Children with paralysed or spastic legs, after a brain or spinal injury, need to be brought upright early and to feel a stepping motion while they are still too weak to stand. Two therapists doing this by hand tire within minutes. Clinics therefore need a child's tilt table with a stepping drive: it raises a strapped child from lying to almost standing, lifts the thighs in turn and loads the soles of the feet.

A specialist maker of rehabilitation equipment will sell it through medical dealers, who set it up in clinics and service it with hand tools. It is a middle-priced product: cost matters, but less than safety and easy repair. The maker welds and machines frames. It can't pay for closed moulds at this volume, and it has two fitters for assembly.

The table is used indoors several hours a day, wiped with disinfectant, and rolled between rooms. The therapist must be able to stop it at once, and a spasm must not be forced.

| Need | Target or limit |
|---|---|
| Yearly volume | 150 |
| Child | up to 60 kg; hip joint to sole 640 to 750 mm |
| Bed tilt | 0 to 80°, at 2°/s |
| Thigh lift | 0 to 25°, up to 100°/s, 60 N m continuous |
| Leg weight carried at each thigh | 6 kg |
| Standing | whole weight on one foot |
| Lying surface, bed level | at most 700 mm high |
| Room | passes a 900 mm doorway; at most 1,800 mm long when level |
| Mass | at most 110 kg |
| Gaps that close under power | 25 mm for fingers, 120 mm for a foot |
| Mains failure | child flat within 60 s, thighs held |
| Supply | 220 V, 50 Hz, at most 500 VA |
| Electrical safety | IEC 60601-1 |
| Control screen | bought 12 inch touch computer, VESA 75 mount |

---

**What the limits load**

Three cases size the structure: a level bed with a 60 kg child on it, one thigh driven against a stiff leg, and a child standing on one foot, 60 × 9.81 = 590 N.

**1. Tilt axis near the feet**

An axis under the hip would nearly balance the bed. But a sole 750 mm from it drops 750 × sin 80° = 739 mm, so the lying surface would stand above 700. I put the axis near the feet, 468 mm above the floor. The pads then lie 468 + 146 + 80 = 694 mm high.

The price is a heavy lift. Level, the child asks 60 × 9.81 × 0.55 m = 324 N m, and the bed about 170 more by estimate. A gearmotor on the axis would need a large reducer and a brake. One self-locking 6,000 N actuator does both jobs: its lever is 131 mm level and 85 mm at 80°, which gives 789 and 508 N m. Two 400 N gas springs help it at the start. Upright, the load reverses; I estimate a pull of 2,500 N against the 4,000 N rating.

**2. Thigh drives under the bed**

A gearmotor on each hip axis would need about 180:1 from a 3,000 rpm motor. Only 37 mm lie between the spine and the thigh lever, so it would stick out beside the child's hip. There is depth under the bed, so each leg gets an electric cylinder there: a 200 W, 0.64 N m servo, a 1:1 toothed belt and a 12 × 5 ball screw.

- Force: 0.64 × 2π / 0.005 = 804 N, or about 720 N at 90% efficiency. On the shortest lever, 107 mm at full lift, that is 77 N m against 60.
- Speed: 250 mm/s on the longest lever, 141 mm at rest, is 102°/s.
- Leg weight: 6 × 9.81 × 0.24 m = 14 N m (the cuff rises 0.24 m per radian of lift), so most of the torque is left for stiffness.
- Holding: the motor's 1.3 N m brake gives 1,630 N at the screw, or 175 N m at full lift.

The drive's torque limit stops the motion in a spasm.

**3. A cuff that follows the child's hip**

The lever turns on an axle 180 mm below the child's hip joint. A cuff fixed to it would slide 78 mm along the thigh in 25° of lift. Raising the axle to the joint would put bearings beside the pelvis, where the child is moved on and off. Instead a link on the lever carries the cuff, and a guide bar turns the link. The cuff is then 216 mm from the hip joint at rest and 215 at full lift. The cuff shell swivels freely in a stainless fork. The link's cheeks cover the guide pin's slot, so that no finger gets in.

**4. Leg length inside the spine**

The bed's backbone is a 100 × 60 × 3 mm tube. An outside slide would take room between the legs, so the length actuator lies inside the tube, between two 20 mm chromed rods in acetal blocks. Travel is 150 mm; at full reach the rods still enter both blocks. The actuator's 1,500 N compares with 590 N of child and about 70 N of carriage.

One-foot standing acts 186 mm above the rods, 590 × 0.186 = 110 N m, and up to 104 mm to one side, another 61 N m. Over two rods the two together give about 145 MPa at the tapped holes, against a yield of about 300 for normalised C45; fatigue at these holes is still to be worked out.

**5. Feet that spring, then stand**

Each footplate swings 18° about a toe axle against a tension spring of 5 to 50 N, which loads the sole as the leg straightens. A spring can't carry a standing child, so steel dogs end the swing. They take 590 × 0.130 m = 77 N m. The 12 mm axle bends under 590 N at up to 88 mm from its sleeve: 52 N m, or 310 MPa. That calls for 42CrMo4. The M5 hole across its middle leaves a third of the section modulus; stress and fatigue there must be worked out before release.

A clamp lever frees each foot to slide 12 mm either way on its toe tube. The key that guides it also carries the 77 N m.

**6. Pads that fit the trunk**

The pelvis pad is fixed to the spine. The back and head pads slide on two 20 mm rods, with clamp levers. A second frame under the head would be stiffer but would add weight to the lift. With 300 N on the drawn-out head pad, the rods carry 300 × 0.52 m = 155 N m, about 100 MPa, and sag about 5 mm.

**7. Stopping, and losing the mains**

An isolating transformer feeds 48 V to the servos and 24 V to the rest, so mains voltage stays in the base. Either stop button drops a contactor; screws hold the bed and feet, brakes hold the thighs. A 24 V battery lowers the bed while the down key is held. The screen sits on a swivelling arm, and a switch lets the bed rise only when the screen is turned aside.

Cables cross from base to bed in two loops close to the tilt axis, each clamped at both ends.

**Making 150 a year**

- Frames: S235 tube and laser-cut plate, welded and powder-coated. Bores that must line up are reamed after welding.
- Highly loaded foot deck and toe sleeve: S355.
- Thigh levers: 10 mm 6061 plate, laser-cut, with reamed eyes.
- Cylinder plates and caps: milled 6061, with the mating diameters cut in one set-up.
- Side covers and drive housing: vacuum-formed ABS, which needs only one-sided tools; the walls have at least 3° of draft.
- Cuff forks and shells: stainless sheet, bent and polished, for disinfectant.
- Pads: routed plywood and foam under leathercloth.
- Bought: actuators, gas springs, servos, ball screws, bearings, castors, screen and, except for the control board, the electrics.

**Assembly and service**

1. Weld, ream and coat the frames. Fit the cross bar with the tilt actuator, then the wired tray.
2. Put the length actuator into the spine, then the guide blocks. Lower the bed between the posts, push in the pivot shaft, and pin the tilt actuator and gas springs to the bed.
3. Fit side covers, levers and axle, then the bench-built cylinders.
4. Slide in the foot carriage; add pelvis pad, feet, springs and cuffs.
5. Line up the remaining rod blocks on the rods before screwing on their pads.
6. Close the housing and pedestal; fit pole and screen.

Four screws free the drive housing, and two clipped pins and two plugs free a cylinder. The lever then rests on its own stop bar.

**Check against the brief**

| Target | Verdict |
|---|---|
| Hip to sole | met: 623 to 773 mm |
| 60 kg, tilt 80° | met by calculation at both ends |
| 2°/s | to be tested; needs up to 4.9 mm/s from the actuator |
| Thigh lift, 100°/s, 60 N m | met by calculation: 25°, 102°/s, 77 N m at the worst places; the speed has only 2% in hand and is to be tested |
| 6 kg leg weight | met: 14 N m |
| One-foot standing | not yet shown (see 4 and 5); to be proof-loaded |
| Lying height | met: 694 mm |
| Doorway | met: about 820 mm with a castor pedal turned out and the screen facing the child |
| Length | met: about 1,640 mm at full leg length, with a castor pedal turned forward |
| Mass | met by estimate: 94 kg |
| Finger gaps | laid out for 25 mm; to be gauged |
| Foot gaps | met by calculation: 130 mm from housing to deck when level, about 125 mm from spring clevis to floor when upright; missed at the front panel: 92 mm; to be gauged |
| Mains failure | met by calculation: about 40 s; to be tested |
| 500 VA | open: one thigh's peak, 48 V × 9 A = 432 W, exceeds it with losses, power factor and the 24 V load; the drives' current limit must come down; to be tested |
| IEC 60601-1 | to be tested; tipping unproven: an estimated 148 N against 138 N |
| VESA 75 | met: holes on a 75 mm square |
| Stop, spasm | two buttons, torque limit; stopping time and force on the thigh to be tested |
| Disinfectant | open: fabric belts, straps and cuffs don't wipe clean and need coated cloth |
| Hours a day | life of ball screws, springs and cables to be worked out |
| Volume, price | processes suit 150 a year; not costed |

The foot gaps set the height of the bed. With the axis at 398 mm the spring clevis would come to 55 mm above the floor, and a housing 207 mm deep to 41 mm above the deck: a foot could be crushed. At 468 mm the clevis stays at 55 + 70 = 125 mm, and the housing, 188 mm deep, at 468 − 188 − 150 = 130 mm. The lower pins of the actuator and gas springs stand 70 mm above their bar; level with it, they would cut the actuator's lever at 80° to 76 mm. Between struts and housing, more than 200 mm above the floor, the gap is laid out for fingers only. Upright at full leg length, the carriage closes to 92 mm from the front panel, 154 mm above the floor; a guard is needed there. Bed and leg length run only while a key is held. All foot gaps are to be gauged with 60 kg on the bed.

Tipping sets the width of the base. IEC 60601-1 asks for 15% of the weight, 138 N, from the side at 1.5 m height. With the rear castors under the rails, 350 mm apart, the table would tip, empty and upright, under an estimated 123 N (94 × 9.81 × 0.2 / 1.5). A beam across the rails' ends therefore carries them as far apart as the front ones, 600 mm; that gives about 148 N (94 × 9.81 × 0.24 / 1.5), to be proved by a pull on the finished table. The margin is small and rests on an estimated centre of mass, so the table must be moved and parked level; if the pull fails, the castors must stand wider.

design.py (build123d, millimetres) builds the pieces and their assembly, and ends with product, the parts list, where each made piece names the folder of its shop programs. Its other words: bodies: what moves as one, the first standing still; joins: how the copies of a body hold; joints: a tree, each at 0 in the pose drawn; stops: copies that meet at the end of a range; loops: pins that close a linkage; couples: gears, screws, belts and cables; springs: their two ends; cables: drawn only; order: each copy with the way it comes from, and how far; show: about six seconds of the product at work; carries: the load of its use; yearly: how many are made in a year; spec: the ratings, loads, sizes and flows of such a product; drives: what moves each axis; tools: tool points with their payload; unit: two parts of one bought reducer or screw. Part 1 of 5:

FILE: design.py
"""Child's lower-limb rehabilitation robot: a tilt table with two servo-driven thigh levers and sprung footplates.

Floor frame: x across the bed, y from foot to head, z up. Bed frame: x across, u (y) from the tilt axis toward the head, w (z) square to the bed.
Left is the patient's left, +x.
"""
import functools
import math

from build123d import *


PIVOT_Y, PIVOT_Z = 357, 468
TILT, TILT_MAX = 45, 80
THIGH_MAX, LEG_TRAVEL = 25, 150
SIDES = {"left": 1, "right": -1}
THIGH_POSE = {"left": 0, "right": 12}
CUFF_POSE = {"left": 0, "right": -16}
FOOT_POSE = {"left": 0, "right": 9}
CUFF_RANGE, FOOT_RANGE, FOOT_SHIFT = (-40, 4), (0, 18), 12  # a loaded footplate stands square to the bed, which keeps its spring arm 125 over the floor at full tilt and leg length
FOOT_SWING = (FOOT_RANGE[1] - FOOT_RANGE[0]) / 2
BACK_RANGE, HEAD_RANGE = (-130, 24), (-82, 20)

# ---- base
TUBE, TUBE_WALL, TUBE_R = 40, 3, 4
BASE_Z = 130
BASE_LOW, BASE_TOP = BASE_Z - TUBE / 2, BASE_Z + TUBE / 2
CAP_T, CAP_GRIP = 4, 0.08
FORK_X, RAIL_X = 300, 175
RAIL_IN, RAIL_OUT = RAIL_X - TUBE / 2, RAIL_X + TUBE / 2
OUTRIGGER_L, RAIL_L = 387, 916
CROSS_Y = 350
RAIL_Y = CROSS_Y + TUBE / 2
BEAM_Y = RAIL_Y + RAIL_L + TUBE / 2
CASTOR_IN, BOSS_D, BOSS_H = 24, 18, 8
WHEEL_D, CASTOR_TRAIL = 75, 30
CASTORS = [(FORK_X, CAP_T + CASTOR_IN, 33), (-FORK_X, CAP_T + CASTOR_IN, 80), (FORK_X, BEAM_Y, 62), (-FORK_X, BEAM_Y, 100)]  # x, y, heading
WIRE_HOLE, POLE_HOLE, POLE_LEAD_X = 16, 20, -85  # the leads' plugs pass these holes before the slit grommets go in
POST_X, POST_W, POST_D, POST_H = 178, 30, 50, 350
POST_OUT, POST_FRONT = POST_X + POST_W / 2, PIVOT_Y - POST_D / 2
SHEET = 1.5
PEDESTAL_TOP, CHEEK_TOP_Y, CHEEK_FOOT_Y = 449, 431, 563
CHEEK_SCREWS_Y, PANEL_SCREWS_Z = (435, 538), (181, 408)
INLET_Y, INLET_Z, INLET_W, INLET_H, INLET_PITCH = 425, 192, 28, 48, 40
CHEEK_EARTH, PANEL_EARTH, RAIL_EARTH_Y = (475, 180), (110, 200), 490
BASE_CLAMP_X, LUG_CLAMP, CLAMP_LOOP, MAINS_LOOP = 40, (85, 20), (17, 11), (13, 7)
BATTERY_SIZE, BATTERY_PITCH, BATTERY_LUG = (160, 34, 58), 180, 3
RIVET_NUT_D, BAR_SLEEVE, TRAY_SLEEVE = {4: 6, 5: 7}, (12, 9), (8, 6)
TRAY_Y, TRAY_L, TRAY_Z = 746, 438, 70
TRAY_SCREWS_Y, DECK_SCREW_X = (797, 970, 1143), 143
LID_T = 3
GASKET_T, GASKET_GAP, GASKET_RIM = 3, 2, (22, 12)
TRAY_FLOOR, DECK_LOW = TRAY_Z + SHEET, BASE_TOP - LID_T
TRAY_TOP = DECK_LOW - GASKET_GAP
TRAY_EARTH, LID_EARTH = (-118, 800), (-88, 768)
GROMMETS_X, GROMMET_Z, GROMMET_D = (-36, 0, 36, 72, 108), 102, 25
MAINS_X, GLAND_D, GLAND_BORES = -116, 20, {7: (-2, -1), 3: (4, 2)}  # the gland grips the mains lead and the earth wire
BAR_Y, BAR_W, BAR_H, BAR_SCREW_PITCH = 715, 60, 25, 40
LUG_T, LUGS_X = 6, (-43, -16, 16, 43)
STRUT_LOW, STRUT_HIGH = (668, BASE_Z + 70), (138, 25)  # (y, z) on the base and (u, w) on the bed
STRUT_PIN_D, STRUT_SPACER_L, GAS_EYE_W = 10, 24, 10
GAS_X = LUGS_X[-1] + LUG_T / 2 + STRUT_SPACER_L + 0.3 + GAS_EYE_W / 2
STRUT_CLIP_X = GAS_X + GAS_EYE_W / 2 + 0.3

# ---- electrics in the tray: middle (x, y) of each unit
TRANSFORMER_AT, SUPPLY_AT, RECTIFIER_AT, CONTACTOR_AT = (-60, 868), (-72, 1098), (-92, 980), (-28, 980)
SERVO_DRIVES_AT, BOARD_AT = ((71, 880), (71, 985)), (62, 1114)
SUPPLY_HOLES, RECTIFIER_HOLES, CONTACTOR_HOLES, SERVO_DRIVE_HOLES = ((0, -39), (0, 39)), ((0, -20), (0, 20)), ((-22, 0), (22, 0)), ((-52, 0), (52, 0))
SUPPLY_SIZE, RECTIFIER_SIZE, CONTACTOR_SIZE, SERVO_DRIVE_SIZE = (97, 159, 30), (40, 60, 50), (58, 45, 56), (118, 76, 34)
BOARD_L, BOARD_W, BOARD_T, STANDOFF_H = 136, 124, 1.6, 10
BOARD_SOCKETS = {"supply": (-60, 14), "contactor pole": (-60, 30), "contactor": (-60, -22), "hand control": (-42, -43), "screen switch": (-27.5, -33),
                 "battery": (-60, 44), "screen": (-49, -54), "stop": (-34.5, -54), "right home": (-21, -54), "length": (-5, -53), "drives": (13.5, -55), "left home": (30, -54), "tilt": (46, -53)}
BOARD_HOLES = [(i * (BOARD_L / 2 - 5), j * (BOARD_W / 2 - 5)) for i in (-1, 1) for j in (-1, 1)]

# ---- pole and screen
POLE_D, POLE_WALL, POLE_Y, POLE_LOW, POLE_TOP = 45, 2, 161, 76, 786
POLE_PLATE_T, POLE_BOLT_PITCH, POLE_PLATE_DROP = 8, 82, 47
POLE_X = -(FORK_X + TUBE / 2 + POLE_PLATE_T + POLE_D / 2)
HOOK_D, HOOK_Z, HOOK_OUT, HOOK_UP, HOOK_R, HOOK_ROOT = 10, 742, 56, 78, 15, 18
HOLDER_Z, HOLDER_W, HOLDER_T = 630, 40, 2
POLE_LEADS, PLUG_WELD_D, PLUG_WELD_PITCH = {"screen": (90, 712), "hand control": (140, 380)}, 10, 48  # heading and height of the pole's grommets
HANDSET_SIZE, HANDSET_Y = (20, 40, 130), 27
SCREEN_SWING, SWIVEL_PIN_R, SWIVEL_PIN_D, SWIVEL_GROOVE = 115, 14, 6, 8
SWITCH_D, SWITCH_L, SWITCH_GAP, SWITCH_GROOVE = 6.5, 30, 0.8, 88  # the screen switch sees the cap's metal only past the end of a groove so many degrees long
SWIVEL_PLAY = math.degrees((SWIVEL_GROOVE - SWIVEL_PIN_D) / 2 / SWIVEL_PIN_R)
DOME_R, DOME_Z, DOME_TOP, COLLAR_R, COLLAR_Z, SKIRT = 26, 803, 24, 24.5, 799, 6
SCREEN_YAW, SCREEN_PITCH, SCREEN_OUT = 24, 32, 70
SCREEN_OFF = 53  # the screen sits so far to one side of its arm: however it is turned, the feet pass it when the bed is laid flat
SCREEN_W, SCREEN_H, SCREEN_T, SCREEN_HUMP = 255, 250, 24, 14
ARM_D, ARM_ROOT, VESA, VESA_T = 20, 15, 75, 4
STOP_X, STOP_D, WING_W = 156, 22, 56  # the stop button stands beside the screen and turns with it

# ---- bed frame
SHAFT_D, PIVOT_TUBE_D, PIVOT_TUBE_X, PIVOT_BUSH_D, PIVOT_SEAT_L = 20, 32, 161, 23, 22
SPINE_W, SPINE_H, SPINE_MID, SPINE_START, SPINE_END = 100, 60, 80, 3, 545
SPINE_LOW, SPINE_TOP = SPINE_MID - SPINE_H / 2, SPINE_MID + SPINE_H / 2
SPINE_HOLE, SIDE_X, SIDE_T = (126, 80), 120, 4
COVER_OUTLINE = ((466, 120, 22), (-48, 120, 16), (-44, 78, 45), (20, 12, 110), (466, 12, 22))
COVER_PANEL = ((448, 108, 24), (-22, 108, 16), (-18, 76, 26), (32, 24, 90), (448, 24, 24))
COVER_H, COVER_EDGE, PANEL_H, COVER_WALL, DRAFT = 28, 9, 6, 2.5, 3
COVER_POSTS, COVER_GAP, COVER_HOLE, GROMMET_LIP = ((100, 80), (345, 80)), 0.3, 12, 2
RIM_W, RIM_FOOT, RIM_HEAD, RIM_HALF, TUB_BAND, TUB_WALL, TUB_STEP = 11, 220, 659, 150, 34, 2.5, 3.5
TUB_ROWS = [(-60, 240, 655, 146, 30), (-95, 267, 644, 144, 36), (-128, 296, 624, 141, 42), (-162, 333, 603, 135, 48), (-188, 376, 578, 120, 50)]  # w, u from, u to, half width, corner
TUB_CREASE, TUB_RAMP = ((200, -89), (420, -81), (680, -155)), 7
TIE_T, HEAD_TIE_T, TUB_SCREW_X, TUB_SCREW_DOWN = 5, 6, 45, 16
BRACE, BRACE_U, BRACE_SLOPE = (6, 30), 538, 33
TIE_FLANGE_U, TIE_FLANGE_X, TIE_TOP = 183, 66, 36  # the foot tie is cut down under the levers, and leaves a finger's gap of 25 there
BED_EARTH, TIE_HOLE = (30, 305), (50, 25, 22)
SENSOR_AT = (410, 35)  # the home switch lies under the pelvis pad, just inside the lower edge of the lever at rest, and is uncovered from 2 deg of lift on
SENSOR_LEAD_AT, SENSOR_L, SENSOR_GAP, SENSOR_HOLE, DRIVER_HOLE = (95, 46), 34, 1, 12, 9
COLLAR_L, COLLAR_T, SPINE_COVER_U, SPINE_COVER_T = 30, 3, (153, 385), 6
SPINE_COVER_POCKET = (20, 4.8)

# ---- pads and their slide
PAD_W, PAD_H, PAD_R, PLY_T, VINYL_T = 146, 80, 13.5, 12, 1.5
PAD_HALF, PAD_L, HEAD_HALF, HEAD_FROM, HEAD_SHOULDER, HEAD_CROWN = 210, 152, 133, -90, 135, 172
PELVIS_U, BACK_U, HEAD_U = 460, 774, 1030
BLOCK_PITCH, BLOCK_T, BLOCK_HALF, PAD_SCREW_X, PAD_SCREW_SEAT, PAD_BOLT_X = 120, 25, 66, 29, 13, 12
BACK_ROD_D, BACK_ROD_X, BACK_ROD_W, BACK_ROD_FROM, BACK_ROD_L, STOP_PIN_D = 20, 50, 130, 386, 746, 4
SLIDE_PLAY, ROD_LEAD_IN = 0.2, 0.8  # the rod blocks are lined up on the rods before their pads are screwed on
PIN_FIT, BUSH_FIT = 0.02, 0.06  # a pressed pin's hole is reamed this much under it; a wrapped bush comes this much over its seat
BLOCK_REACH = (BLOCK_PITCH + BLOCK_T + STOP_PIN_D) / 2
STOP_PINS_U = (BACK_U + BACK_RANGE[0] - BLOCK_REACH, BACK_U + BACK_RANGE[1] + BLOCK_REACH, HEAD_U + HEAD_RANGE[1] + BLOCK_REACH)
ANCHOR_H, PAD_PLATE_T = 32, 5
EAR_SCREW_X = 186

# ---- belts and straps, measured from their anchor screws: a clip holds a ring, and a loop of webbing round the ring is sewn on the padded belt
STRAP_W, WEB_T, LOOP_T, BELT_T, TAPE_T = 38, 2, 1.5, 4, 2
CLIP_EYE, RING_BAR, RING_OUT = 16, 30, BELT_T / 2 + LOOP_T
BELT_START = RING_BAR + WEB_T + 0.2  # the belt's end shuts the ring into its loop
BELT_W, BELT_KNEE, BELT_BEND, BELT_SLOPE, BELT_SEWN, TRUNK_R = 90, 66, 20, 38, 34, 110
BELT_LEAN = 30  # the pelvis belt leans toward the head, so that it lies above the hip joints and the thighs rise freely
OVERLAP = BELT_T + 2 * TAPE_T  # a flap lies so far above the other half, on hook-and-loop tape

# ---- thigh levers and cuffs; points on a lever are measured from the hip axle, and on a link from its pin
LEG_X, HIP = 92, (500, 92)
LEVER_T, HUB_D, HUB_FLANGE_D, HUB_PCD = 10, 50, 68, 59
HUB_BEARING, BEARING_GAP = (20, 42, 12), 0.2  # the hub's bearings float by the gap; the ball screw's stand proud by it, and are clamped
HUB_OUT = LEG_X + LEVER_T / 2
HUB_IN = HUB_OUT - 2 * HUB_BEARING[2]
HIP_BOSS_D, HIP_BOSS_X = 25, SPINE_W / 2 + 6  # stands clear of its 3 mm fillet welds
PUSH_PIN, LINK_PIN, CUFF_PIN = (-178, -180), (-232, 10), (21, 124)
LINK_H, LINK_W, LINK_SLOT, LINK_FLOOR, LEVER_BUSH_D = 60, 20, 12.2, 22, 12
EYE_T, EYE_FACES, PUSH_BUSH_L = 9.6, {PUSH_PIN: 44, LINK_PIN: 22}, 8  # the lever's eyes are faced to size over these diameters and left bare
LEVER_WAIST = (-132, -36, 30)  # keeps a finger's gap of 25 under the pelvis pad at full lift
LINK_LEG, GUIDE_PIVOT, GUIDE_BAR_T, GUIDE_BOSS_D = 38, (0, -52), 6, 20  # lever, link and guide bar swing the cuff about the child's hip, 180 above the axle
GUIDE_BAR_L = math.dist((LINK_PIN[0], LINK_PIN[1] - LINK_LEG), GUIDE_PIVOT)
GUIDE_BAR_W, GUIDE_BAR_BOW = 14, 6
PIN_SLOT_W, PIN_SLOT_PAST, PIN_SLOT_LAP = 13, 5, 4  # the guide pin's slot in the lever runs so many degrees past each end of the swing; the link's cheeks overlap it by so much in every pose
GUIDE_BAR_X = LEG_X - LINK_W / 2 - 1.1 - GUIDE_BAR_T
GUIDE_BOSS_X = GUIDE_BAR_X - 0.4
LEVER_NOSE, STOP_BAR, STOP_BAR_MID, STOP_BAR_PITCH = -274, (20, 12, 38), -7, 18
SHELL_T, SHELL_HALF, SHELL_DOWN, SHELL_R, SHELL_L = 3, 61, 44, 27, 60  # for thighs of up to about 380 girth
FORK_T, FORK_R, FORK_IN, FORK_B, FORK_PITCH, EAR_R = 6, 9, SHELL_HALF + 3, 40, 14, 12
FORK_HOLES = (21, 31, 42)  # down each leg from the swivel: a plain hole and two tapped ones
SWIVEL_L, SWIVEL_FLANGE, SWIVEL_PLATE_T = FORK_T + 4, 1.2, 3  # the shell has 1.6 of end play, for the scatter of its bends and the fork's
SWIVEL_D, SWIVEL_SEAT, SWIVEL_PLAY_D = 8, 10, 0.08  # the swivel's bush, and its sleeve's play in it
CUFF_T, CUFF_L, CUFF_TOP, CUFF_R = 5, 80, 84, 44
KEEPER_T, KEEPER_SCREW = 3, 24
CUFF_HALF, CUFF_LOW, BUCKLE_AT, BUCKLE_PITCH = SHELL_HALF - SHELL_T - WEB_T, SHELL_T + WEB_T - SHELL_DOWN, 37, 11
EAR_LEAN, SWIVEL_STOP_R = 22, 22
SWIVEL_STOP_ANGLE = (CUFF_RANGE[1] - CUFF_RANGE[0]) / 2 + math.degrees(math.asin((EAR_R + STOP_PIN_D / 2) / SWIVEL_STOP_R))
SWIVEL_TURN = -EAR_LEAN - sum(CUFF_RANGE) / 2

# ---- electric cylinder, measured along its axis from the rear pin
REAR_PIN, ROD_END_W = (625, -26), 14
REAR_CLIP_X, FRONT_CLIP_X = ROD_END_W / 2 + LUG_T + 0.7, 10.2
BARREL, BARREL_WALL, TIE_ROD_AT = 50, 3, 19
CASE_S, POCKET_S, PLATE_S, MOTOR_S, BARREL_S, CAP_S, CAP_END_S = 20, 32, 60, 70, 80, 200, 220
SPIGOT_D, SPIGOT_H, END_BUFFER_T = 43.9, 3, 5
SCREW_BEARING = (10, 26, 8)
RETAINER_S = BARREL_S + SPIGOT_H + BEARING_GAP
RETAINER_T, RETAINER_R = 2, 17.5
BELT_CENTRES, BELT_SET, PULLEY_TEETH, BELT_PITCH, PULLEY_S, PULLEY_L = 65, 0.7, 16, 5, 39, 20  # the motor slides by BELT_SET each way to tension the belt
MOTOR_FLANGE, MOTOR_PILOT, MOTOR_PCD, MOTOR_L, MOTOR_SHAFT = 60, 50, 70, 110, 14
SCREW_D, SCREW_LEAD, SCREW_END_S = 12, 5, 196
NUT_BACK, NUT_L, RING_T, PUSH_ROD_D, PUSH_ROD_L = 216, 34, 8, 25, 126  # NUT_BACK: from the front pin to the nut's back

# ---- leg length and feet
GUIDE_D, GUIDE_X, GUIDE_FROM, GUIDE_L = 20, 33, -180, 515
GUIDE_BLOCKS_U, GUIDE_BLOCK_L, GUIDE_SCREW_AT, GUIDE_SCREW_W = (SPINE_START, 110), 80, 66, 18
GUIDE_PLAY, SEAM_RELIEF, SEAT_SCREW_X = (2, 1.6), (12, 1.5), 29.5  # room for the tube's tolerance and its weld seam
LENGTH_PIN_U, LENGTH_LEAD_U, LENGTH_CLIP_W = 345, 305, SPINE_H / 2 + 0.4
CLAMPS_U, CLAMP_L, CLAMP_PITCH = (-150, -55), 60, 36
DECK_W, DECK_T, DECK_HEAD, DECK_BAR, DECK_FOOT, DECK_STEM, DECK_EAR_X = 94, 5, -22, -60, -182, 55, 106
DECK_R = 7.5
SPRING_EAR = (-41, 56)
TOE = (-145, 396)
TOE_POST, BRIDGE_TOP, BRIDGE_HALF, BRIDGE_FROM, BRIDGE_TO, DECK_BOLT_W = 25, 176, 24, -174, -124, 120
SLEEVE_D, SLEEVE_L, SLEEVE_FLAT, DOG_W, DOG_L = 32, 32, 10, 10, 8
TOE_AXLE_D, TOE_TUBE_D, TOE_TUBE_BORE, TOE_TUBE_X, TOE_TUBE_L = 12, 25, 14, SLEEVE_L / 2 + 0.3, 129
TOE_END_X = TOE_TUBE_X + TOE_TUBE_L + 0.3
KEY_W, KEY_H, KEY_L, KEY_SEAT, KEY_DIMPLE = 8, 7, 32, TOE_TUBE_D / 2 - 4, 2  # DIN 6885 A
FOOT_BAR_W, FOOT_BAR_L, FOOT_BAR_UNDER, FOOT_BOSS, SOLE = 26, 205, -2, 26, 16
PLATE_T, PLATE_HALF, PLATE_TOE, PLATE_HEEL, PLATE_SCREWS = 4, 45, 24, -222, (-45, -185)
TREAD_T, TREAD_SCREWS = 2, [(s * 26, y) for s in (-1, 1) for y in (-92, -132)]
STRAP_AT, STRAP_LEAN, STRAP_REACH, STRAP_PAD_W, STRAP_SEWN, STRAP_LAP, STRAP_X = (0, -196), 45, 128, 50, 78, 40, PLATE_HALF + 2
ARM_TUBE_D, ARM_START, ARM_KNEE, ARM_BEND, ARM_BEND_R, ARM_SHANK, ARM_BOLTS = 20, -86, -185, 25, 50, 82, (-102, -150)
ARM_Y = FOOT_BAR_UNDER - ARM_TUBE_D / 2
CLEVIS_D, CLEVIS_L, CLEVIS_PIN_AT = 24, 36, 27
SPRING_D, SPRING_WIRE, SPRING_COILS, SPRING_FREE = 24, 2, 28, 89  # 0.55 N/mm from 98 to 181 long: the hooks bend with 770 MPa at most, 39% of the wire's strength
SPRING_POST_D, CLEVIS_PIN_D = 10, 5

X, Y, Z = Vector(1, 0, 0), Vector(0, 1, 0), Vector(0, 0, 1)
UP = (Align.CENTER, Align.CENTER, Align.MIN)


# ================================================================ features
class Outline(BaseSketchObject):
    """A sketch face through corners (x, y) or (x, y, radius)."""

    def __init__(self, *corners, mode=Mode.ADD):
        if sum(a[0] * b[1] - a[1] * b[0] for a, b in zip(corners, corners[1:] + corners[:1])) < 0:
            corners = corners[::-1]
        points, turns, edges = [Vector(c[0], c[1]) for c in corners], [], []
        for k, (p, c) in enumerate(zip(points, corners)):
            r = c[2] if len(c) > 2 else 0
            a, b = (points[k - 1] - p).normalized(), (points[(k + 1) % len(points)] - p).normalized()
            half = math.radians(a.get_angle(b)) / 2
            turns.append((p + a * (r / math.tan(half)), p + (a + b).normalized() * (r / math.sin(half) - r), p + b * (r / math.tan(half))) if r else (p, p, p))
        for this, following in zip(turns, turns[1:] + turns[:1]):
            if (this[0] - this[2]).length > 1e-6:
                edges.append(Edge.make_three_point_arc(*this))
            if (this[2] - following[0]).length > 1e-6:
                edges.append(Edge.make_line(this[2], following[0]))
        super().__init__(Face(Wire(edges)), mode=mode)


def ribbon(t, *path):
    """Corners of a bent strip's section: t thick, to the left of a path of (x, y) or (x, y, inside radius)."""
    points, near, far = [Vector(c[0], c[1]) for c in path], [], []
    for k, (p, c) in enumerate(zip(points, path)):
        a = (p - points[k - 1] if k else points[1] - p).normalized()
        b = (points[k + 1] - p).normalized() if k + 1 < len(points) else a
        q = p + Z.cross(a + b) * (t / (1 + a.dot(b)))
        r, left = (c[2] if len(c) > 2 else 0), a.cross(b).Z > 0
        near.append((p.X, p.Y, r and r + t * left))
        far.append((q.X, q.Y, r and r + t * (not left)))
    return near + far[::-1]


def both_sides(*half):
    """A path's right half, from the middle outward, with its mirror image before it."""
    return [(-c[0], *c[1:]) for c in half[::-1]] + list(half)


def fold(sheet, a, b, t, r, angle=90):
    """Bends the edge a-b of a sheet (metal to its left, from the plane up to t) and gives the plane of the flange: x from b to a, y outward."""
    a, b, up = sheet.from_local_coords(a), sheet.from_local_coords(b), sheet.z_dir
    hinge = Axis(b + up * (t + r if angle > 0 else -r), (a - b) if angle > 0 else (b - a))
    add(Solid.revolve(Face(Wire.make_polygon([a, b, b + up * t, a + up * t])), abs(angle), hinge))
    return Plane(hinge.position + (b - hinge.position).rotate(hinge_at_origin := Axis((0, 0, 0), hinge.direction), abs(angle)), a - b, up.rotate(hinge_at_origin, abs(angle)))


def drill(d, depth, along, *mouths):
    """Holes from each mouth, along a direction."""
    with Locations(*[Plane(origin=m, z_dir=along) for m in mouths]):
        Cylinder(d / 2, depth, align=UP, mode=Mode.SUBTRACT)


def peg(d, height, along, *feet):
    """Round bosses from each foot, along a direction."""
    with Locations(*[Plane(origin=f, z_dir=along) for f in feet]):
        Cylinder(d / 2, height, align=UP)


def block(x, y, z, mode=Mode.ADD):
    """A box between three pairs of coordinates."""
    with Locations((sum(x) / 2, sum(y) / 2, sum(z) / 2)):
        Box(abs(x[1] - x[0]), abs(y[1] - y[0]), abs(z[1] - z[0]), mode=mode)


def turned(*profile):
    """The half section (radius, z) of a round piece about Z."""
    with BuildSketch(Plane.XZ, mode=Mode.PRIVATE) as half:
        Outline(*profile)
    return half.sketch


def box_section(w, h, wall, r):
    with BuildSketch(mode=Mode.PRIVATE) as section:
        RectangleRounded(w, h, r)
        RectangleRounded(w - 2 * wall, h - 2 * wall, r - wall, mode=Mode.SUBTRACT)
    return section.sketch


def polar(r, angle):
    return r * math.cos(math.radians(angle)), r * math.sin(math.radians(angle))


def slope(run, angle):
    return run * math.tan(math.radians(angle))


def square(half):
    return [(i * half, j * half) for i in (-1, 1) for j in (-1, 1)]


def ring(outer, inner, length, lead=0.0):
    """A plain ring on z = 0; lead breaks its outer edges."""
    with BuildPart(mode=Mode.PRIVATE) as piece:
        Cylinder(outer / 2, length, align=UP)
        if lead:
            chamfer(piece.edges().filter_by(GeomType.CIRCLE), lead)
        drill(inner, length, Z, (0, 0, 0))
    return piece.part


def hook_tape(r, angle, width):
    """A strip of hook or loop tape on an arch about Y, with its middle on Z."""
    with BuildPart(mode=Mode.PRIVATE) as piece:
        with BuildSketch(Plane.YZ.rotated((0, -angle / 2, 0))):
            with Locations((0, r + TAPE_T / 2)):
                Rectangle(width, TAPE_T)
        revolve(axis=Axis.Y, revolution_arc=angle)
    return piece.part


def tapped_shaft(d, length, thread, depth):
    """A shaft about its middle, with a tapped hole in each end."""
    with BuildPart(mode=Mode.PRIVATE) as piece:
        Cylinder(d / 2, length)
        chamfer(piece.edges().filter_by(GeomType.CIRCLE), 0.8)
        for s in (-1, 1):
            drill(thread, depth, -s * Z, (0, 0, s * length / 2))
    return piece.part


def clip_pin(d, clip_at):
    """A pin about its middle, with a groove for a DIN 6799 clip of size 8 beyond +-clip_at."""
    with BuildPart(mode=Mode.PRIVATE) as piece:
        end, groove = clip_at + 4, 1.1
        half = [(0, end), (d / 2 - 0.6, end), (d / 2, end - 0.6), (d / 2, clip_at + groove), (4, clip_at + groove), (4, clip_at), (d / 2, clip_at)]
        revolve(turned(*[(r, -z) for r, z in half], *half[::-1]), Axis.Z)
    return piece.part


# ================================================================ base
def outrigger(for_pole):
    """Along Z from the front end; Y is down."""
    with BuildPart() as piece:
        extrude(box_section(TUBE, TUBE, TUBE_WALL, TUBE_R), OUTRIGGER_L)
        drill(BOSS_D, 4, -Y, (0, TUBE / 2, CASTOR_IN))
        if for_pole:
            drill(9, 4, X, *[(-TUBE / 2, 0, POLE_Y - CAP_T + s * POLE_BOLT_PITCH / 2) for s in (-1, 1)])
            drill(PLUG_WELD_D, 4, X, *[(-TUBE / 2, 0, POLE_Y - CAP_T + s * PLUG_WELD_PITCH / 2) for s in (-1, 1)])  # the nut plate is plug-welded here, and the welds are dressed flush
            drill(POLE_HOLE, 4, X, (-TUBE / 2, 0, POLE_Y - CAP_T))
            drill(WIRE_HOLE + 8, 4, -X, (TUBE / 2, 0, CROSS_Y - CAP_T))  # the pole's leads pass into the cross member
    return piece.part


def make_outrigger():
    return outrigger(False)


def make_pole_outrigger():
    return outrigger(True)


def make_cross_member():
    length = 2 * FORK_X - TUBE
    with BuildPart() as piece:
        extrude(box_section(TUBE, TUBE, TUBE_WALL, TUBE_R), length / 2, both=True)
        drill(WIRE_HOLE + 8, 4, -X, (TUBE / 2, 0, POLE_LEAD_X))  # the pole's leads leave toward the tray
        drill(RIVET_NUT_D[4], 4, -X, *[(TUBE / 2, 0, s * BASE_CLAMP_X) for s in (-1, 1)])
        drill(RIVET_NUT_D[4], 4, -Y, *[(0, TUBE / 2, s * BATTERY_PITCH / 2) for s in (-1, 1)])
    return piece.part


def make_rear_beam():
    """Lies across the rails' ends and carries the rear castors; along Z, Y is up."""
    with BuildPart() as piece:
        extrude(box_section(TUBE, TUBE, TUBE_WALL, TUBE_R), FORK_X + CASTOR_IN, both=True)
        drill(BOSS_D, 4, Y, *[(0, -TUBE / 2, s * FORK_X) for s in (-1, 1)])
    return piece.part


def make_rail():
    with BuildPart() as piece:
        extrude(box_section(TUBE, TUBE, TUBE_WALL, TUBE_R), RAIL_L)
        drill(RIVET_NUT_D[5], TUBE, X, *[(-TUBE / 2, 0, y - RAIL_Y) for y in (*CHEEK_SCREWS_Y, RAIL_EARTH_Y)])
        drill(BAR_SLEEVE[0] + 0.2, TUBE, X, *[(-TUBE / 2, 0, BAR_Y + s * BAR_SCREW_PITCH / 2 - RAIL_Y) for s in (-1, 1)])
        drill(TRAY_SLEEVE[0] + 0.2, TUBE, X, *[(-TUBE / 2, 0, y - RAIL_Y) for y in TRAY_SCREWS_Y])
    return piece.part


def make_bar_sleeve():  # welded through the rail and dressed flush, so that the screw doesn't crush it
    return ring(*BAR_SLEEVE, TUBE)


def make_tray_sleeve():
    return ring(*TRAY_SLEEVE, TUBE)


def make_post():
    with BuildPart() as piece:
        extrude(box_section(POST_W, POST_D, TUBE_WALL, TUBE_R), POST_H)
        drill(SHAFT_D, POST_W, X, (-POST_W / 2, 0, PIVOT_Z - BASE_TOP))
        drill(RIVET_NUT_D[5], 4, Y, *[(0, -POST_D / 2, z - BASE_TOP) for z in PANEL_SCREWS_Z])
    return piece.part


def make_castor_boss():
    with BuildPart() as piece:
        revolve(turned((6, -BOSS_H), (12, -BOSS_H), (12, 0), (BOSS_D / 2 - 0.1, 0), (BOSS_D / 2 - 0.1, 13.5), (BOSS_D / 2 - 0.6, 14), (6, 14)), Axis.Z)
    return piece.part


def make_strut_bar():
    """Carries the tilt actuator and the gas springs; along Z, Y is up."""
    with BuildPart() as piece:
        Box(BAR_W, BAR_H, 2 * RAIL_IN)
        for end in (-1, 1):
            drill(8, 22, -end * Z, *[(s * BAR_SCREW_PITCH / 2, 0, end * RAIL_IN) for s in (-1, 1)])
        drill(4, 10, Y, *[(0, -BAR_H / 2, x - CLAMP_LOOP[0]) for x in GROMMETS_X])  # for the cable clamps
    return piece.part


def make_strut_lug():
    """About its pin; stands on the strut bar and hooks over its front edge."""
    front, top = BAR_Y - BAR_W / 2 - STRUT_LOW[0], BASE_Z + BAR_H / 2 - STRUT_LOW[1]
    with BuildPart() as piece:
        with BuildSketch():
            Outline((-14, 14, 13), (-14, top - BAR_H - 3, 14), (front, top - BAR_H + 3), (front, top), (front + 26, top), (front + 26, top + 4), (14, -6), (14, 14, 13))
            Circle(STRUT_PIN_D / 2 + 0.1, mode=Mode.SUBTRACT)
        extrude(amount=LUG_T)
    return piece.part


def make_strut_pin():
    return clip_pin(STRUT_PIN_D - 0.05, STRUT_CLIP_X)


def make_strut_spacer():
    return ring(16, STRUT_PIN_D + 0.2, STRUT_SPACER_L, 0.5)


def unit_screws():
    """Where the units in the tray are screwed to its floor."""
    units = [(SUPPLY_AT, SUPPLY_HOLES), (RECTIFIER_AT, RECTIFIER_HOLES), (CONTACTOR_AT, CONTACTOR_HOLES), *[(at, SERVO_DRIVE_HOLES) for at in SERVO_DRIVES_AT]]
    return [(x + i, y + j) for (x, y), holes in units for i, j in holes]


def make_tray():
    """From the middle of its front lower edge."""
    t = r = SHEET
    half, high, edge = RAIL_IN - t - r, TRAY_TOP - TRAY_Z, t + r
    with BuildPart() as piece:
        with BuildSketch():
            Outline((-half, edge), (half, edge), (half, TRAY_L - edge), (-half, TRAY_L - edge))
        extrude(amount=t)
        length = TRAY_L - 2 * edge - 4
        for s in (-1, 1):
            wall = fold(Plane.XY, (s * half, TRAY_L / 2 - s * length / 2), (s * half, TRAY_L / 2 + s * length / 2), t, r)
            with BuildSketch(wall):
                Rectangle(length, high - 2 * edge, align=Align.MIN)
            extrude(amount=t)
            lip = fold(wall, (length, high - 2 * edge), (0, high - 2 * edge), t, r)
            with BuildSketch(lip):
                Rectangle(length, 20, align=Align.MIN)
            extrude(amount=t)
            y = TRAY_L / 2 + s * (TRAY_L / 2 - edge)
            end = fold(Plane.XY, (s * (half - 2), y), (-s * (half - 2), y), t, r)
            with BuildSketch(end):
                Rectangle(2 * half - 4, high - edge, align=Align.MIN)
            extrude(amount=t)
            drill(6.4, t, -s * X, *[(s * RAIL_IN, y - TRAY_Y, BASE_Z - TRAY_Z) for y in TRAY_SCREWS_Y])
            drill(5.4, t, -Z, *[(s * DECK_SCREW_X, y - TRAY_Y, high) for y in TRAY_SCREWS_Y])
        drill(GROMMET_D, t, Y, *[(x, 0, GROMMET_Z - TRAY_Z) for x in GROMMETS_X])
        drill(GLAND_D + 0.4, t, Y, (MAINS_X, 0, GROMMET_Z - TRAY_Z))
        drill(4.5, t, Z, *[(x, y - TRAY_Y, 0) for x, y in unit_screws()])
        drill(9, t, Z, (TRANSFORMER_AT[0], TRANSFORMER_AT[1] - TRAY_Y, 0))
        drill(4.2, t, Z, *[(BOARD_AT[0] + x, BOARD_AT[1] + y - TRAY_Y, 0) for x, y in BOARD_HOLES])
        for x in (-140, 140):  # cooling slots
            with BuildSketch():
                with Locations((x, TRAY_L / 2)), GridLocations(1, 36, 1, 10):
                    SlotOverall(28, 4, rotation=90)
            extrude(amount=t, mode=Mode.SUBTRACT)
    return piece.part


def make_deck():
    with BuildPart() as piece:
        with BuildSketch():
            with Locations((0, TRAY_L / 2)):
                RectangleRounded(2 * RAIL_IN - 1, TRAY_L, 2)
            with Locations(*[(s * DECK_SCREW_X, y - TRAY_Y) for s in (-1, 1) for y in TRAY_SCREWS_Y]):
                Circle(2.5, mode=Mode.SUBTRACT)
        extrude(amount=LID_T)
    return piece.part


def make_deck_gasket():  # keeps spilt liquid out of the tray
    side, end = GASKET_RIM
    with BuildPart() as piece:
        with BuildSketch():
            with Locations((0, TRAY_L / 2)):
                RectangleRounded(2 * RAIL_IN, TRAY_L, 2)
                RectangleRounded(2 * (RAIL_IN - side), TRAY_L - 2 * end, 6, mode=Mode.SUBTRACT)
            with Locations(*[(s * DECK_SCREW_X, y - TRAY_Y) for s in (-1, 1) for y in TRAY_SCREWS_Y]):
                Circle(2.5, mode=Mode.SUBTRACT)
        extrude(amount=GASKET_T)
    return piece.part


def cheek(with_inlet):
    """The left cheek as seen from outside: X toward the head from the posts' front, Y up from the rails' underside."""
    t = r = SHEET
    notch, step, top = RAIL_Y + 2 - POST_FRONT, TUBE + 1, PEDESTAL_TOP - BASE_LOW - t - r
    knee, heel = Vector(CHEEK_TOP_Y - POST_FRONT - 2, top), Vector(CHEEK_FOOT_Y - POST_FRONT - 3, step)
    run = (knee - heel).normalized()
    with BuildPart() as piece:
        with BuildSketch():
            Outline((r, step), (notch, step), (notch, 0, 2), (heel.X, 0, 2), (heel.X, heel.Y), (knee.X, knee.Y), (r, top))
            with Locations(*[(y - POST_FRONT, TUBE / 2) for y in CHEEK_SCREWS_Y]):
                Circle(3, mode=Mode.SUBTRACT)
            if with_inlet:
                with Locations((INLET_Y - POST_FRONT, INLET_Z - BASE_LOW)):
                    RectangleRounded(INLET_W, INLET_H, 2, mode=Mode.SUBTRACT)
                    with GridLocations(INLET_PITCH, 1, 2, 1):
                        Circle(1.7, mode=Mode.SUBTRACT)
        extrude(amount=t)
        for a, b, wide in (((r, top), (r, step), 28), (knee, (POST_D + 2, top), 28), (heel + run * 3, knee - run, 22)):
            flange = fold(Plane.XY, a, b, t, r, -90)
            with BuildSketch(flange):
                Rectangle((Vector(a) - Vector(b)).length, wide, align=Align.MIN)
            extrude(amount=t)
        drill(6, t, X, *[(-t, z - BASE_LOW, POST_X - RAIL_OUT) for z in PANEL_SCREWS_Z])
        if with_inlet:
            mirror(about=Plane.XY, mode=Mode.REPLACE)
    return piece.part


def make_left_cheek():
    return cheek(False)


def make_right_cheek():
    return cheek(True)


def make_front_panel():
    """From the middle of its lower edge; Z points to the feet."""
    t = r = SHEET
    half, top, lip = POST_OUT - 1, PEDESTAL_TOP - BASE_TOP - 1 - t - r, POST_X - POST_W / 2 - 2
    with BuildPart() as piece:
        with BuildSketch():
            Outline((-half, 0, 2), (half, 0, 2), (half, top, 2), (-half, top, 2))
            with Locations(*[(s * POST_X, z - BASE_TOP - 1) for s in (-1, 1) for z in PANEL_SCREWS_Z]):
                Circle(3, mode=Mode.SUBTRACT)
        extrude(amount=t)
        with BuildSketch(fold(Plane.XY, (lip, top), (-lip, top), t, r, -90)):
            Rectangle(2 * lip, 10, align=Align.MIN)
        extrude(amount=t)
    return piece.part


# ================================================================ pole
def make_pole():
    r = POLE_D / 2
    with BuildPart() as piece:
        Cylinder(r, POLE_TOP - POLE_LOW, align=UP)
        drill(POLE_D - 2 * POLE_WALL, POLE_TOP, Z, (0, 0, 0))
        for d, z, heading in ((POLE_HOLE, BASE_Z, 0), (HOOK_D + 0.2, HOOK_Z, 90), (HOOK_D + 0.2, HOOK_Z, -90), *[(WIRE_HOLE, z, heading) for heading, z in POLE_LEADS.values()]):
            drill(d, 8, -Vector(polar(1, heading)), (*polar(r, heading), z - POLE_LOW))
    return piece.part


def make_pole_plate():
    """About the lead hole; its lower pair of holes is spare."""
    with BuildPart() as piece:
        with BuildSketch():
            with Locations((0, (TUBE / 2 - POLE_PLATE_DROP - 15) / 2)):
                RectangleRounded(POLE_BOLT_PITCH + 26, TUBE / 2 + POLE_PLATE_DROP + 15, 4)
            Circle(POLE_HOLE / 2, mode=Mode.SUBTRACT)
            with Locations((0, -POLE_PLATE_DROP / 2)), GridLocations(POLE_BOLT_PITCH, POLE_PLATE_DROP, 2, 2):
                Circle(4.5, mode=Mode.SUBTRACT)
        extrude(amount=POLE_PLATE_T)
    return piece.part


def make_pole_nut_plate():  # welded into the outrigger
    with BuildPart() as piece:
        with BuildSketch():
            RectangleRounded(POLE_BOLT_PITCH + 26, 32, 3)
            Circle(POLE_HOLE / 2 + 0.5, mode=Mode.SUBTRACT)
            with GridLocations(POLE_BOLT_PITCH, 1, 2, 1):
                Circle(4, mode=Mode.SUBTRACT)
        extrude(amount=POLE_PLATE_T)
    return piece.part


def make_hook():
    """From the pole's axis, out along X and up."""
    with BuildPart() as piece:
        with BuildLine(Plane.XZ):
            FilletPolyline((HOOK_ROOT, 0), (HOOK_OUT, 0), (HOOK_OUT, HOOK_UP), radius=HOOK_R)
        with BuildSketch(Plane.YZ.offset(HOOK_ROOT)):
            Circle(HOOK_D / 2)
        sweep()
    return piece.part


def make_holder():
    """The hand control is clipped to its edge; its back lies on the pole."""
    with BuildPart() as piece:
        with BuildSketch(Plane.YZ):
            Outline(*ribbon(HOLDER_T, (58, 0), (0, 0, 2), (0, -62)))
        extrude(amount=HOLDER_W / 2, both=True)
        with BuildSketch():
            with Locations((0, 22)):
                Circle(11)
            with Locations((0, 45)):
                RectangleRounded(30, 13, 2)
        extrude(amount=-HOLDER_T, mode=Mode.SUBTRACT)
    return piece.part


def make_pole_plug():
    with BuildPart() as piece:
        add(ring(POLE_D - 2 * POLE_WALL - 0.2, 8, 20, 1))
        drill(SWIVEL_PIN_D - PIN_FIT, 20, Z, (-SWIVEL_PIN_R, 0, 0))
        drill(SWITCH_D + 0.1, 20, Z, (SWIVEL_PIN_R, 0, 0))
    return piece.part


def cap_grooves():
    return (180 - SWIVEL_PLAY, 180 + SWIVEL_PLAY - SCREEN_SWING), (0, -SWITCH_GROOVE)


def make_pole_cap():
    """About the middle of its dome."""
    seat, skirt, step, flat = POLE_TOP - DOME_Z, POLE_TOP - DOME_Z - SKIRT, COLLAR_Z - DOME_Z, math.sqrt(DOME_R**2 - DOME_TOP**2)
    with BuildPart() as piece:
        with BuildSketch(Plane.XZ):
            with BuildLine():
                Polyline((flat, DOME_TOP), (4.5, DOME_TOP), (4.5, seat), (POLE_D / 2 + 0.3, seat), (POLE_D / 2 + 0.3, skirt), (COLLAR_R, skirt), (COLLAR_R, step), (DOME_R, step), (DOME_R, 0))
                RadiusArc((DOME_R, 0), (flat, DOME_TOP), -DOME_R)
            make_face()
        revolve(axis=Axis.Z)
        with BuildSketch(Plane.XY.offset(seat)):  # the grooves over the stop pin and the screen switch
            for start, end in cap_grooves():
                with BuildLine(mode=Mode.PRIVATE):
                    groove = CenterArc((0, 0), SWIVEL_PIN_R, start, end - start)
                SlotArc(groove, SWIVEL_GROOVE)
        extrude(amount=5, mode=Mode.SUBTRACT)
        x, z = polar(1, SCREEN_PITCH)
        drill(ARM_D + 0.2, DOME_R, (x, 0, z), (ARM_ROOT * x, 0, ARM_ROOT * z))
    return piece.part


def make_screen_arm():
    return ring(ARM_D, ARM_D - 6, SCREEN_OUT - VESA_T - ARM_ROOT)


def make_screen_plate():  # VESA 75, with a tongue for the arm and a wing for the stop button
    with BuildPart() as piece:
        with BuildSketch():
            RectangleRounded(VESA + 20, VESA + 20, 8)
            Outline(*[(x, s * WING_W / 2, 20) for x, s in ((-SCREEN_OFF - 20, -1), (STOP_X + 20, -1), (STOP_X + 20, 1), (-SCREEN_OFF - 20, 1))])
            with Locations((-SCREEN_OFF, 0)):
                Circle(3, mode=Mode.SUBTRACT)
            with Locations(*square(VESA / 2)):
                Circle(2.5, mode=Mode.SUBTRACT)
            with Locations((STOP_X, 0)):
                Circle(STOP_D / 2 + 0.2, mode=Mode.SUBTRACT)
        extrude(amount=VESA_T)
    return piece.part


# ================================================================ bed frame; plates are drawn as (u, w) about the tilt axis
def make_pivot_shaft():
    return tapped_shaft(SHAFT_D - 0.04, 2 * POST_OUT, 10, 28)


def make_pivot_tube():
    with BuildPart() as piece:
        Cylinder(PIVOT_TUBE_D / 2, 2 * PIVOT_TUBE_X)
        Cylinder(PIVOT_BUSH_D / 2 - 0.5, 2 * PIVOT_TUBE_X, mode=Mode.SUBTRACT)
        for s in (-1, 1):
            drill(PIVOT_BUSH_D, PIVOT_SEAT_L, -s * Z, (0, 0, s * PIVOT_TUBE_X))
    return piece.part


def guide_screws():
    """(u, w) of the screws that draw the guide blocks to the spine's left wall."""
    return [(u + GUIDE_SCREW_AT, SPINE_MID + s * GUIDE_SCREW_W) for u in GUIDE_BLOCKS_U for s in (1, -1)]


def seat_screws():
    """(x, u) of those that draw them to its lower wall."""
    return [(s * SEAT_SCREW_X, u + GUIDE_BLOCK_L / 2) for u in GUIDE_BLOCKS_U for s in (1, -1)]


def make_spine():
    """Along Z from its foot end; Y is down."""
    with BuildPart() as piece:
        extrude(box_section(SPINE_W, SPINE_H, TUBE_WALL, TUBE_R), SPINE_END - SPINE_START)
        drill(5.5, 4, -X, *[(SPINE_W / 2, SPINE_MID - w, u - SPINE_START) for u, w in guide_screws()])
        drill(5.5, 4, -Y, *[(x, SPINE_H / 2, u - SPINE_START) for x, u in seat_screws()])
        drill(8, SPINE_W, X, (-SPINE_W / 2, SPINE_MID - SPINE_HOLE[1], SPINE_HOLE[0] - SPINE_START))  # the frame hangs by it while it is coated
        drill(HIP_BOSS_D + 0.2, SPINE_W, X, (-SPINE_W / 2, SPINE_MID - HIP[1], HIP[0] - SPINE_START))
        drill(STRUT_PIN_D + 0.2, SPINE_H, Y, (0, -SPINE_H / 2, LENGTH_PIN_U - SPINE_START))
        for d, s in ((9, -1), (WIRE_HOLE, 1)):  # the pad bolts' heads pass the lower wall
            drill(d, 4, -s * Y, *[(i * PAD_BOLT_X, s * SPINE_H / 2, PELVIS_U + j * BLOCK_PITCH / 2 - SPINE_START) for i in (-1, 1) for j in (-1, 1)])
        drill(WIRE_HOLE, 4, -Y, (0, SPINE_H / 2, LENGTH_LEAD_U - SPINE_START))
        drill(RIVET_NUT_D[5], 4, -Y, (BED_EARTH[0], SPINE_H / 2, BED_EARTH[1] - SPINE_START))
    return piece.part


def make_spine_collar():
    """Welded round the spine's mouth; from the middle of that, Y is up."""
    with BuildPart() as piece:
        with BuildSketch():
            Outline(*ribbon(COLLAR_T, *both_sides((SPINE_W / 2, SPINE_H / 2, TUBE_R), (SPINE_W / 2, TUBE_R - SPINE_H / 2))))
        extrude(amount=COLLAR_L)
    return piece.part


def make_spine_cover():
    """Stuck on the spine between the legs; its pocket hides the end of the length actuator's pin. y is u."""
    start, end = SPINE_COVER_U
    with BuildPart() as piece:
        with BuildSketch():
            with Locations((0, (start + end) / 2)):
                RectangleRounded(SPINE_W, end - start, 3)
        extrude(amount=SPINE_COVER_T)
        drill(*SPINE_COVER_POCKET, Z, (0, LENGTH_PIN_U, 0))
    return piece.part


def make_hip_boss():  # welded through the spine; the levers' bearings are clamped against it
    return ring(HIP_BOSS_D, SHAFT_D, 2 * HIP_BOSS_X, 0.3)

def make_spine_lug():
    """Joins the pivot tube to the spine and takes the upper strut pin."""
    u, w = STRUT_HIGH
    with BuildPart() as piece:
        with BuildSketch():
            Outline((SPINE_START, SPINE_LOW), (0, 0), (14, -6), (u + 16, w - 17, 16), (u + 30, SPINE_LOW))
            Circle(PIVOT_TUBE_D / 2 + 0.1, mode=Mode.SUBTRACT)
            with Locations(STRUT_HIGH):
                Circle(STRUT_PIN_D / 2 + 0.1, mode=Mode.SUBTRACT)
        extrude(amount=LUG_T)
        drill(4, LUG_T, Z, LUG_CLAMP)
    return piece.part


def tub_end(s, depth):
    """u of the drive housing's inner face at the foot (-1) or head (1) end, so far under its rim."""
    return (RIM_HEAD if s > 0 else RIM_FOOT) - s * (TUB_WALL + slope(depth, DRAFT))


def make_side_plate():
    low = RIM_W - 46
    with BuildPart() as piece:
        with BuildSketch():
            Outline(*COVER_OUTLINE)
            Outline((0, 60), (0, 0), (14, -6), (70, 14), (70, 60))
            Outline((300, 30), (345, low, 20), (tub_end(1, 46) - 1, low, 3), (tub_end(1, 0) - 1, RIM_W - 1, 3), (470, RIM_W - 1), (440, 30))
            Circle(PIVOT_TUBE_D / 2 + 0.1, mode=Mode.SUBTRACT)
            for d, places in ((COVER_HOLE, COVER_POSTS), (8, [SENSOR_AT]), (SENSOR_HOLE, [SENSOR_LEAD_AT]), (12, [STRUT_HIGH]), (DRIVER_HOLE, [*guide_screws(), LUG_CLAMP])):
                with Locations(*places):
                    Circle(d / 2, mode=Mode.SUBTRACT)
        extrude(amount=SIDE_T)
    return piece.part


def make_head_tie():
    """Takes the cylinders' thrust; from the middle of its upper edge, Z toward the feet."""
    with BuildPart() as piece:
        with BuildSketch():
            with Locations((0, -26)):
                Rectangle(2 * SIDE_X, 48)
            with Locations(*[(s * TUB_SCREW_X, -TUB_SCREW_DOWN) for s in (-1, 1)]):
                Circle(2.5, mode=Mode.SUBTRACT)
        extrude(amount=HEAD_TIE_T)
    return piece.part


def brace_length():
    run, fall = polar(1, BRACE_SLOPE)
    return (tub_end(1, RIM_W - SPINE_LOW) - HEAD_TIE_T / math.cos(math.radians(DRAFT)) - BRACE_U) / (run + slope(fall, DRAFT))


def make_tie_brace():  # from under the spine down to the head tie, against knocks from the side
    half = BRACE[0] / 2
    start, end = slope(half, 90 - BRACE_SLOPE), slope(half, BRACE_SLOPE - DRAFT)
    with BuildPart() as piece:
        with BuildSketch(Plane.XZ):
            Outline((-half, -start), (half, start), (half, brace_length() - end), (-half, brace_length() + end))
        extrude(amount=BRACE[1] / 2, both=True)
    return piece.part


def make_cylinder_lug():
    """About the rear pin."""
    back = lambda w: tub_end(1, RIM_W - REAR_PIN[1] - w) - HEAD_TIE_T / math.cos(math.radians(DRAFT)) - REAR_PIN[0]
    with BuildPart() as piece:
        with BuildSketch():
            Outline((back(28), 28), (-13, 14, 13), (-13, -12, 12), (back(-12), -12))
            Circle(STRUT_PIN_D / 2 + 0.1, mode=Mode.SUBTRACT)
        extrude(amount=LUG_T)
    return piece.part


def make_foot_tie():
    """An angle under the spine: joins it to the side plates, and carries the foot end of the drive housing."""
    with BuildPart() as piece:
        with BuildSketch(Plane.YZ):
            inner = lambda w: tub_end(-1, RIM_W - w) + TIE_T / math.cos(math.radians(DRAFT))
            Outline(*ribbon(TIE_T, (inner(RIM_W - 30), RIM_W - 30), (inner(SPINE_LOW), SPINE_LOW, TIE_T), (TIE_FLANGE_U, SPINE_LOW)))
        extrude(amount=SIDE_X, both=True)
        with BuildSketch(Plane((0, tub_end(-1, RIM_W - TIE_TOP), TIE_TOP), X, (0, *polar(1, 180 + DRAFT)))):
            for s in (-1, 1):
                Outline((s * TIE_FLANGE_X, 0, 3), (s * (SIDE_X + 1), 0), (s * (SIDE_X + 1), 30), (s * TIE_FLANGE_X, 30))
        extrude(amount=60, both=True, mode=Mode.SUBTRACT)
        drill(5, 10, tub_screw(-1, 0).z_axis.direction * -1, *[tub_screw(-1, s).position for s in (-1, 1)])
        drill(TIE_HOLE[2], TIE_T + 1, tie_hole(1).z_axis.direction, *[tie_hole(s).position for s in (-1, 1)])
    return piece.part


def tie_hole(s):
    """The mouth of a cable hole in the foot tie, Z through it."""
    x, w, _ = TIE_HOLE
    return Location(Plane((s * x, tub_end(-1, RIM_W - w), w), X, (0, *polar(1, DRAFT))))


def tub_screw(end, s):
    """The seat of a screw's head on an end wall of the drive housing."""
    out = Vector(0, *polar(1, -DRAFT if end > 0 else 180 + DRAFT))
    return Location(Plane(Vector(s * TUB_SCREW_X, tub_end(end, TUB_SCREW_DOWN * math.cos(math.radians(DRAFT))), RIM_W - TUB_SCREW_DOWN * math.cos(math.radians(DRAFT))) + out * TUB_WALL, X, out))


# ================================================================ covers
def shrunk(corners, z, inset):
    """An outline at height z, drawn in all round."""
    with BuildSketch(Plane.XY.offset(z), mode=Mode.PRIVATE) as plan:
        Outline(*corners)
        if inset:
            offset(amount=-inset)
    return plan.sketch


@functools.cache
def cover_form(inset):
    """The side cover's outside, or what lies inset inside it: a drafted tray with a rounded edge and a raised panel."""
    edge, lean, face = COVER_EDGE - inset, slope(COVER_H - COVER_EDGE, DRAFT), COVER_H - inset
    with BuildPart(mode=Mode.PRIVATE) as form:
        loft([shrunk(COVER_OUTLINE, 0, inset), shrunk(COVER_OUTLINE, face - edge, inset + lean)], ruled=True)
        loft([shrunk(COVER_OUTLINE, face - edge + z, lean + COVER_EDGE - r) for r, z in (polar(edge, a) for a in range(0, 91, 15))])
        loft([shrunk(COVER_PANEL, face + z, r + inset / 3) for r, z in ((0, 0), (4, PANEL_H - 2.4), (7, PANEL_H - 0.7), (11, PANEL_H))])
    return form.part


def side_cover(s):
    with BuildPart() as piece:
        add(cover_form(0))
        add(cover_form(COVER_WALL), mode=Mode.SUBTRACT)
        if s < 0:
            mirror(about=Plane.XY, mode=Mode.REPLACE)
    return piece.part


def make_left_cover():
    return side_cover(1)


def make_right_cover():
    return side_cover(-1)


def make_cover_post():  # glued into the side cover; its knob is pushed through a grommet in the side plate
    neck, top = COVER_HOLE / 2 - 2, COVER_GAP + COVER_H + PANEL_H - COVER_WALL
    knob = -SIDE_T - GROMMET_LIP
    with BuildPart() as piece:
        revolve(turned((0, knob - 2), (neck - 0.6, knob - 2), (neck + 0.6, knob - 0.8), (neck + 0.6, knob), (neck, knob), (neck, GROMMET_LIP), (10, GROMMET_LIP), (10, top), (0, top)), Axis.Z)
    return piece.part


def tub_section(row, inset, above, below):
    """A level section of the drive housing, drawn in by inset square to its wall."""
    w, foot, head, half, corner = row
    *ends, side, rounding = [s * (b - a) / (above[0] - below[0]) for s, a, b in zip((1, -1, -1, 1), above[1:], below[1:])]
    level, bulge = (lambda lean: inset * math.hypot(1, lean)), math.sqrt(2) - 1
    r = [corner + (level((end + side) / math.sqrt(2) + bulge * rounding) - (level(end) + level(side)) / math.sqrt(2)) / bulge for end in ends]
    with BuildSketch(Plane.XY.offset(w), mode=Mode.PRIVATE) as section:
        Outline(*both_sides((half - level(side), foot + level(ends[0]), r[0]), (half - level(side), head - level(ends[1]), r[1])))
    return section.sketch


def tub_sections(rows, inset):
    return [tub_section(row, inset, rows[max(k - 1, 0)], rows[min(k + 1, len(rows) - 1)]) for k, row in enumerate(rows)]


def under_crease(lift):
    a, b, c = [(u, w + lift) for u, w in TUB_CREASE]
    with BuildSketch(Plane.YZ, mode=Mode.PRIVATE) as side:
        with BuildLine():
            ThreePointArc(a, b, c)
            Polyline(c, (c[0], -300), (a[0], -300), a)
        make_face()
    return side.sketch


@functools.cache
def tub_form(inset):
    """The housing's outside, or what lies inset inside it: a drafted band under the rim, flat flanks, and a belly that steps in under a crease."""
    lean = slope(TUB_BAND, DRAFT)
    rim, band = (RIM_W, RIM_FOOT, RIM_HEAD, RIM_HALF, 26), (RIM_W - TUB_BAND, RIM_FOOT + lean, RIM_HEAD - lean, RIM_HALF - lean, 26)
    floor = [a + (b - a) * inset / (TUB_ROWS[-2][0] - TUB_ROWS[-1][0]) for a, b in zip(TUB_ROWS[-1], TUB_ROWS[-2])]
    with BuildPart(mode=Mode.PRIVATE) as flanks:
        loft([tub_section(band, inset, rim, band), *tub_sections([band, *TUB_ROWS[:4]], inset)[1:]])
        extrude(under_crease(inset / 4), 200, both=True, mode=Mode.SUBTRACT)
    with BuildPart(mode=Mode.PRIVATE) as belly:
        loft(tub_sections([*TUB_ROWS[:-1], floor], inset + TUB_STEP))
        extrude(under_crease(inset / 4 - TUB_RAMP), 200, both=True, mode=Mode.INTERSECT)
    mouths = [max(half.faces().filter_by(GeomType.CYLINDER), key=lambda face: face.area) for half in (flanks, belly)]
    ramp = Shell.make_loft([mouth.outer_wire() for mouth in mouths], ruled=True)
    with BuildPart(mode=Mode.PRIVATE) as form:
        add(Solid(Shell([face for face in (*flanks.faces(), *ramp.faces(), *belly.faces()) if face not in mouths])))
        loft(tub_sections([rim, band], inset), ruled=True)
    return form.part


def make_drive_housing():
    with BuildPart() as piece:
        add(tub_form(0))
        add(tub_form(TUB_WALL), mode=Mode.SUBTRACT)
        for seat in [tub_screw(end, s) for end in (-1, 1) for s in (-1, 1)]:
            drill(6.5, 6, -seat.z_axis.direction, seat.position + seat.z_axis.direction)
    return piece.part


# ================================================================ pads
def pad_outline(head, inset):
    with BuildSketch(mode=Mode.PRIVATE) as plan:
        if head:
            with BuildLine():
                Polyline((HEAD_HALF, HEAD_SHOULDER), (HEAD_HALF, HEAD_FROM), (-HEAD_HALF, HEAD_FROM), (-HEAD_HALF, HEAD_SHOULDER))
                ThreePointArc((-HEAD_HALF, HEAD_SHOULDER), (0, HEAD_CROWN), (HEAD_HALF, HEAD_SHOULDER))
            make_face()
            fillet(plan.vertices().group_by(Axis.Y)[-1], 36)
            fillet(plan.vertices().group_by(Axis.Y)[0], 18)
        else:
            RectangleRounded(2 * PAD_HALF, PAD_L, 18)
        if inset:
            offset(amount=-inset)
    return plan.sketch


@functools.cache
def pad_form(head, inset):
    """A pad's outside, or what lies inset inside it; z = 0 is the underside of its board."""
    with BuildPart(mode=Mode.PRIVATE) as form:
        extrude(pad_outline(head, inset), PAD_H - inset)
        fillet(form.faces().sort_by(Axis.Z)[-1].edges(), PAD_R - inset)
    return form.part


def pad_screws():
    return [(i * PAD_SCREW_X, j * BLOCK_PITCH / 2) for i in (-1, 1) for j in (-1, 1)]


def ear_screws():
    return [(s * EAR_SCREW_X, 0) for s in (1, -1)]


def pad_board(head):
    with BuildPart() as piece:
        extrude(pad_outline(head, VINYL_T), PLY_T)
        drill(6, PLY_T, Z, *pad_screws(), *(() if head else ear_screws()))
    return piece.part


def pad_foam(head):
    with BuildPart() as piece:
        add(pad_form(head, VINYL_T))
        split(bisect_by=Plane.XY.offset(PLY_T))
    return piece.part


def pad_cover(head):
    with BuildPart() as piece:
        add(pad_form(head, 0))
        add(pad_form(head, VINYL_T), mode=Mode.SUBTRACT)
        if not head:
            for s in (-1, 1):
                drill(7, 2, -s * X, (s * PAD_HALF, 0, ANCHOR_H))
    return piece.part


def make_pad_board():
    return pad_board(False)


def make_head_board():
    return pad_board(True)


def make_pad_foam():
    return pad_foam(False)


def make_head_foam():
    return pad_foam(True)


def make_pad_cover():
    return pad_cover(False)


def make_head_cover():
    return pad_cover(True)
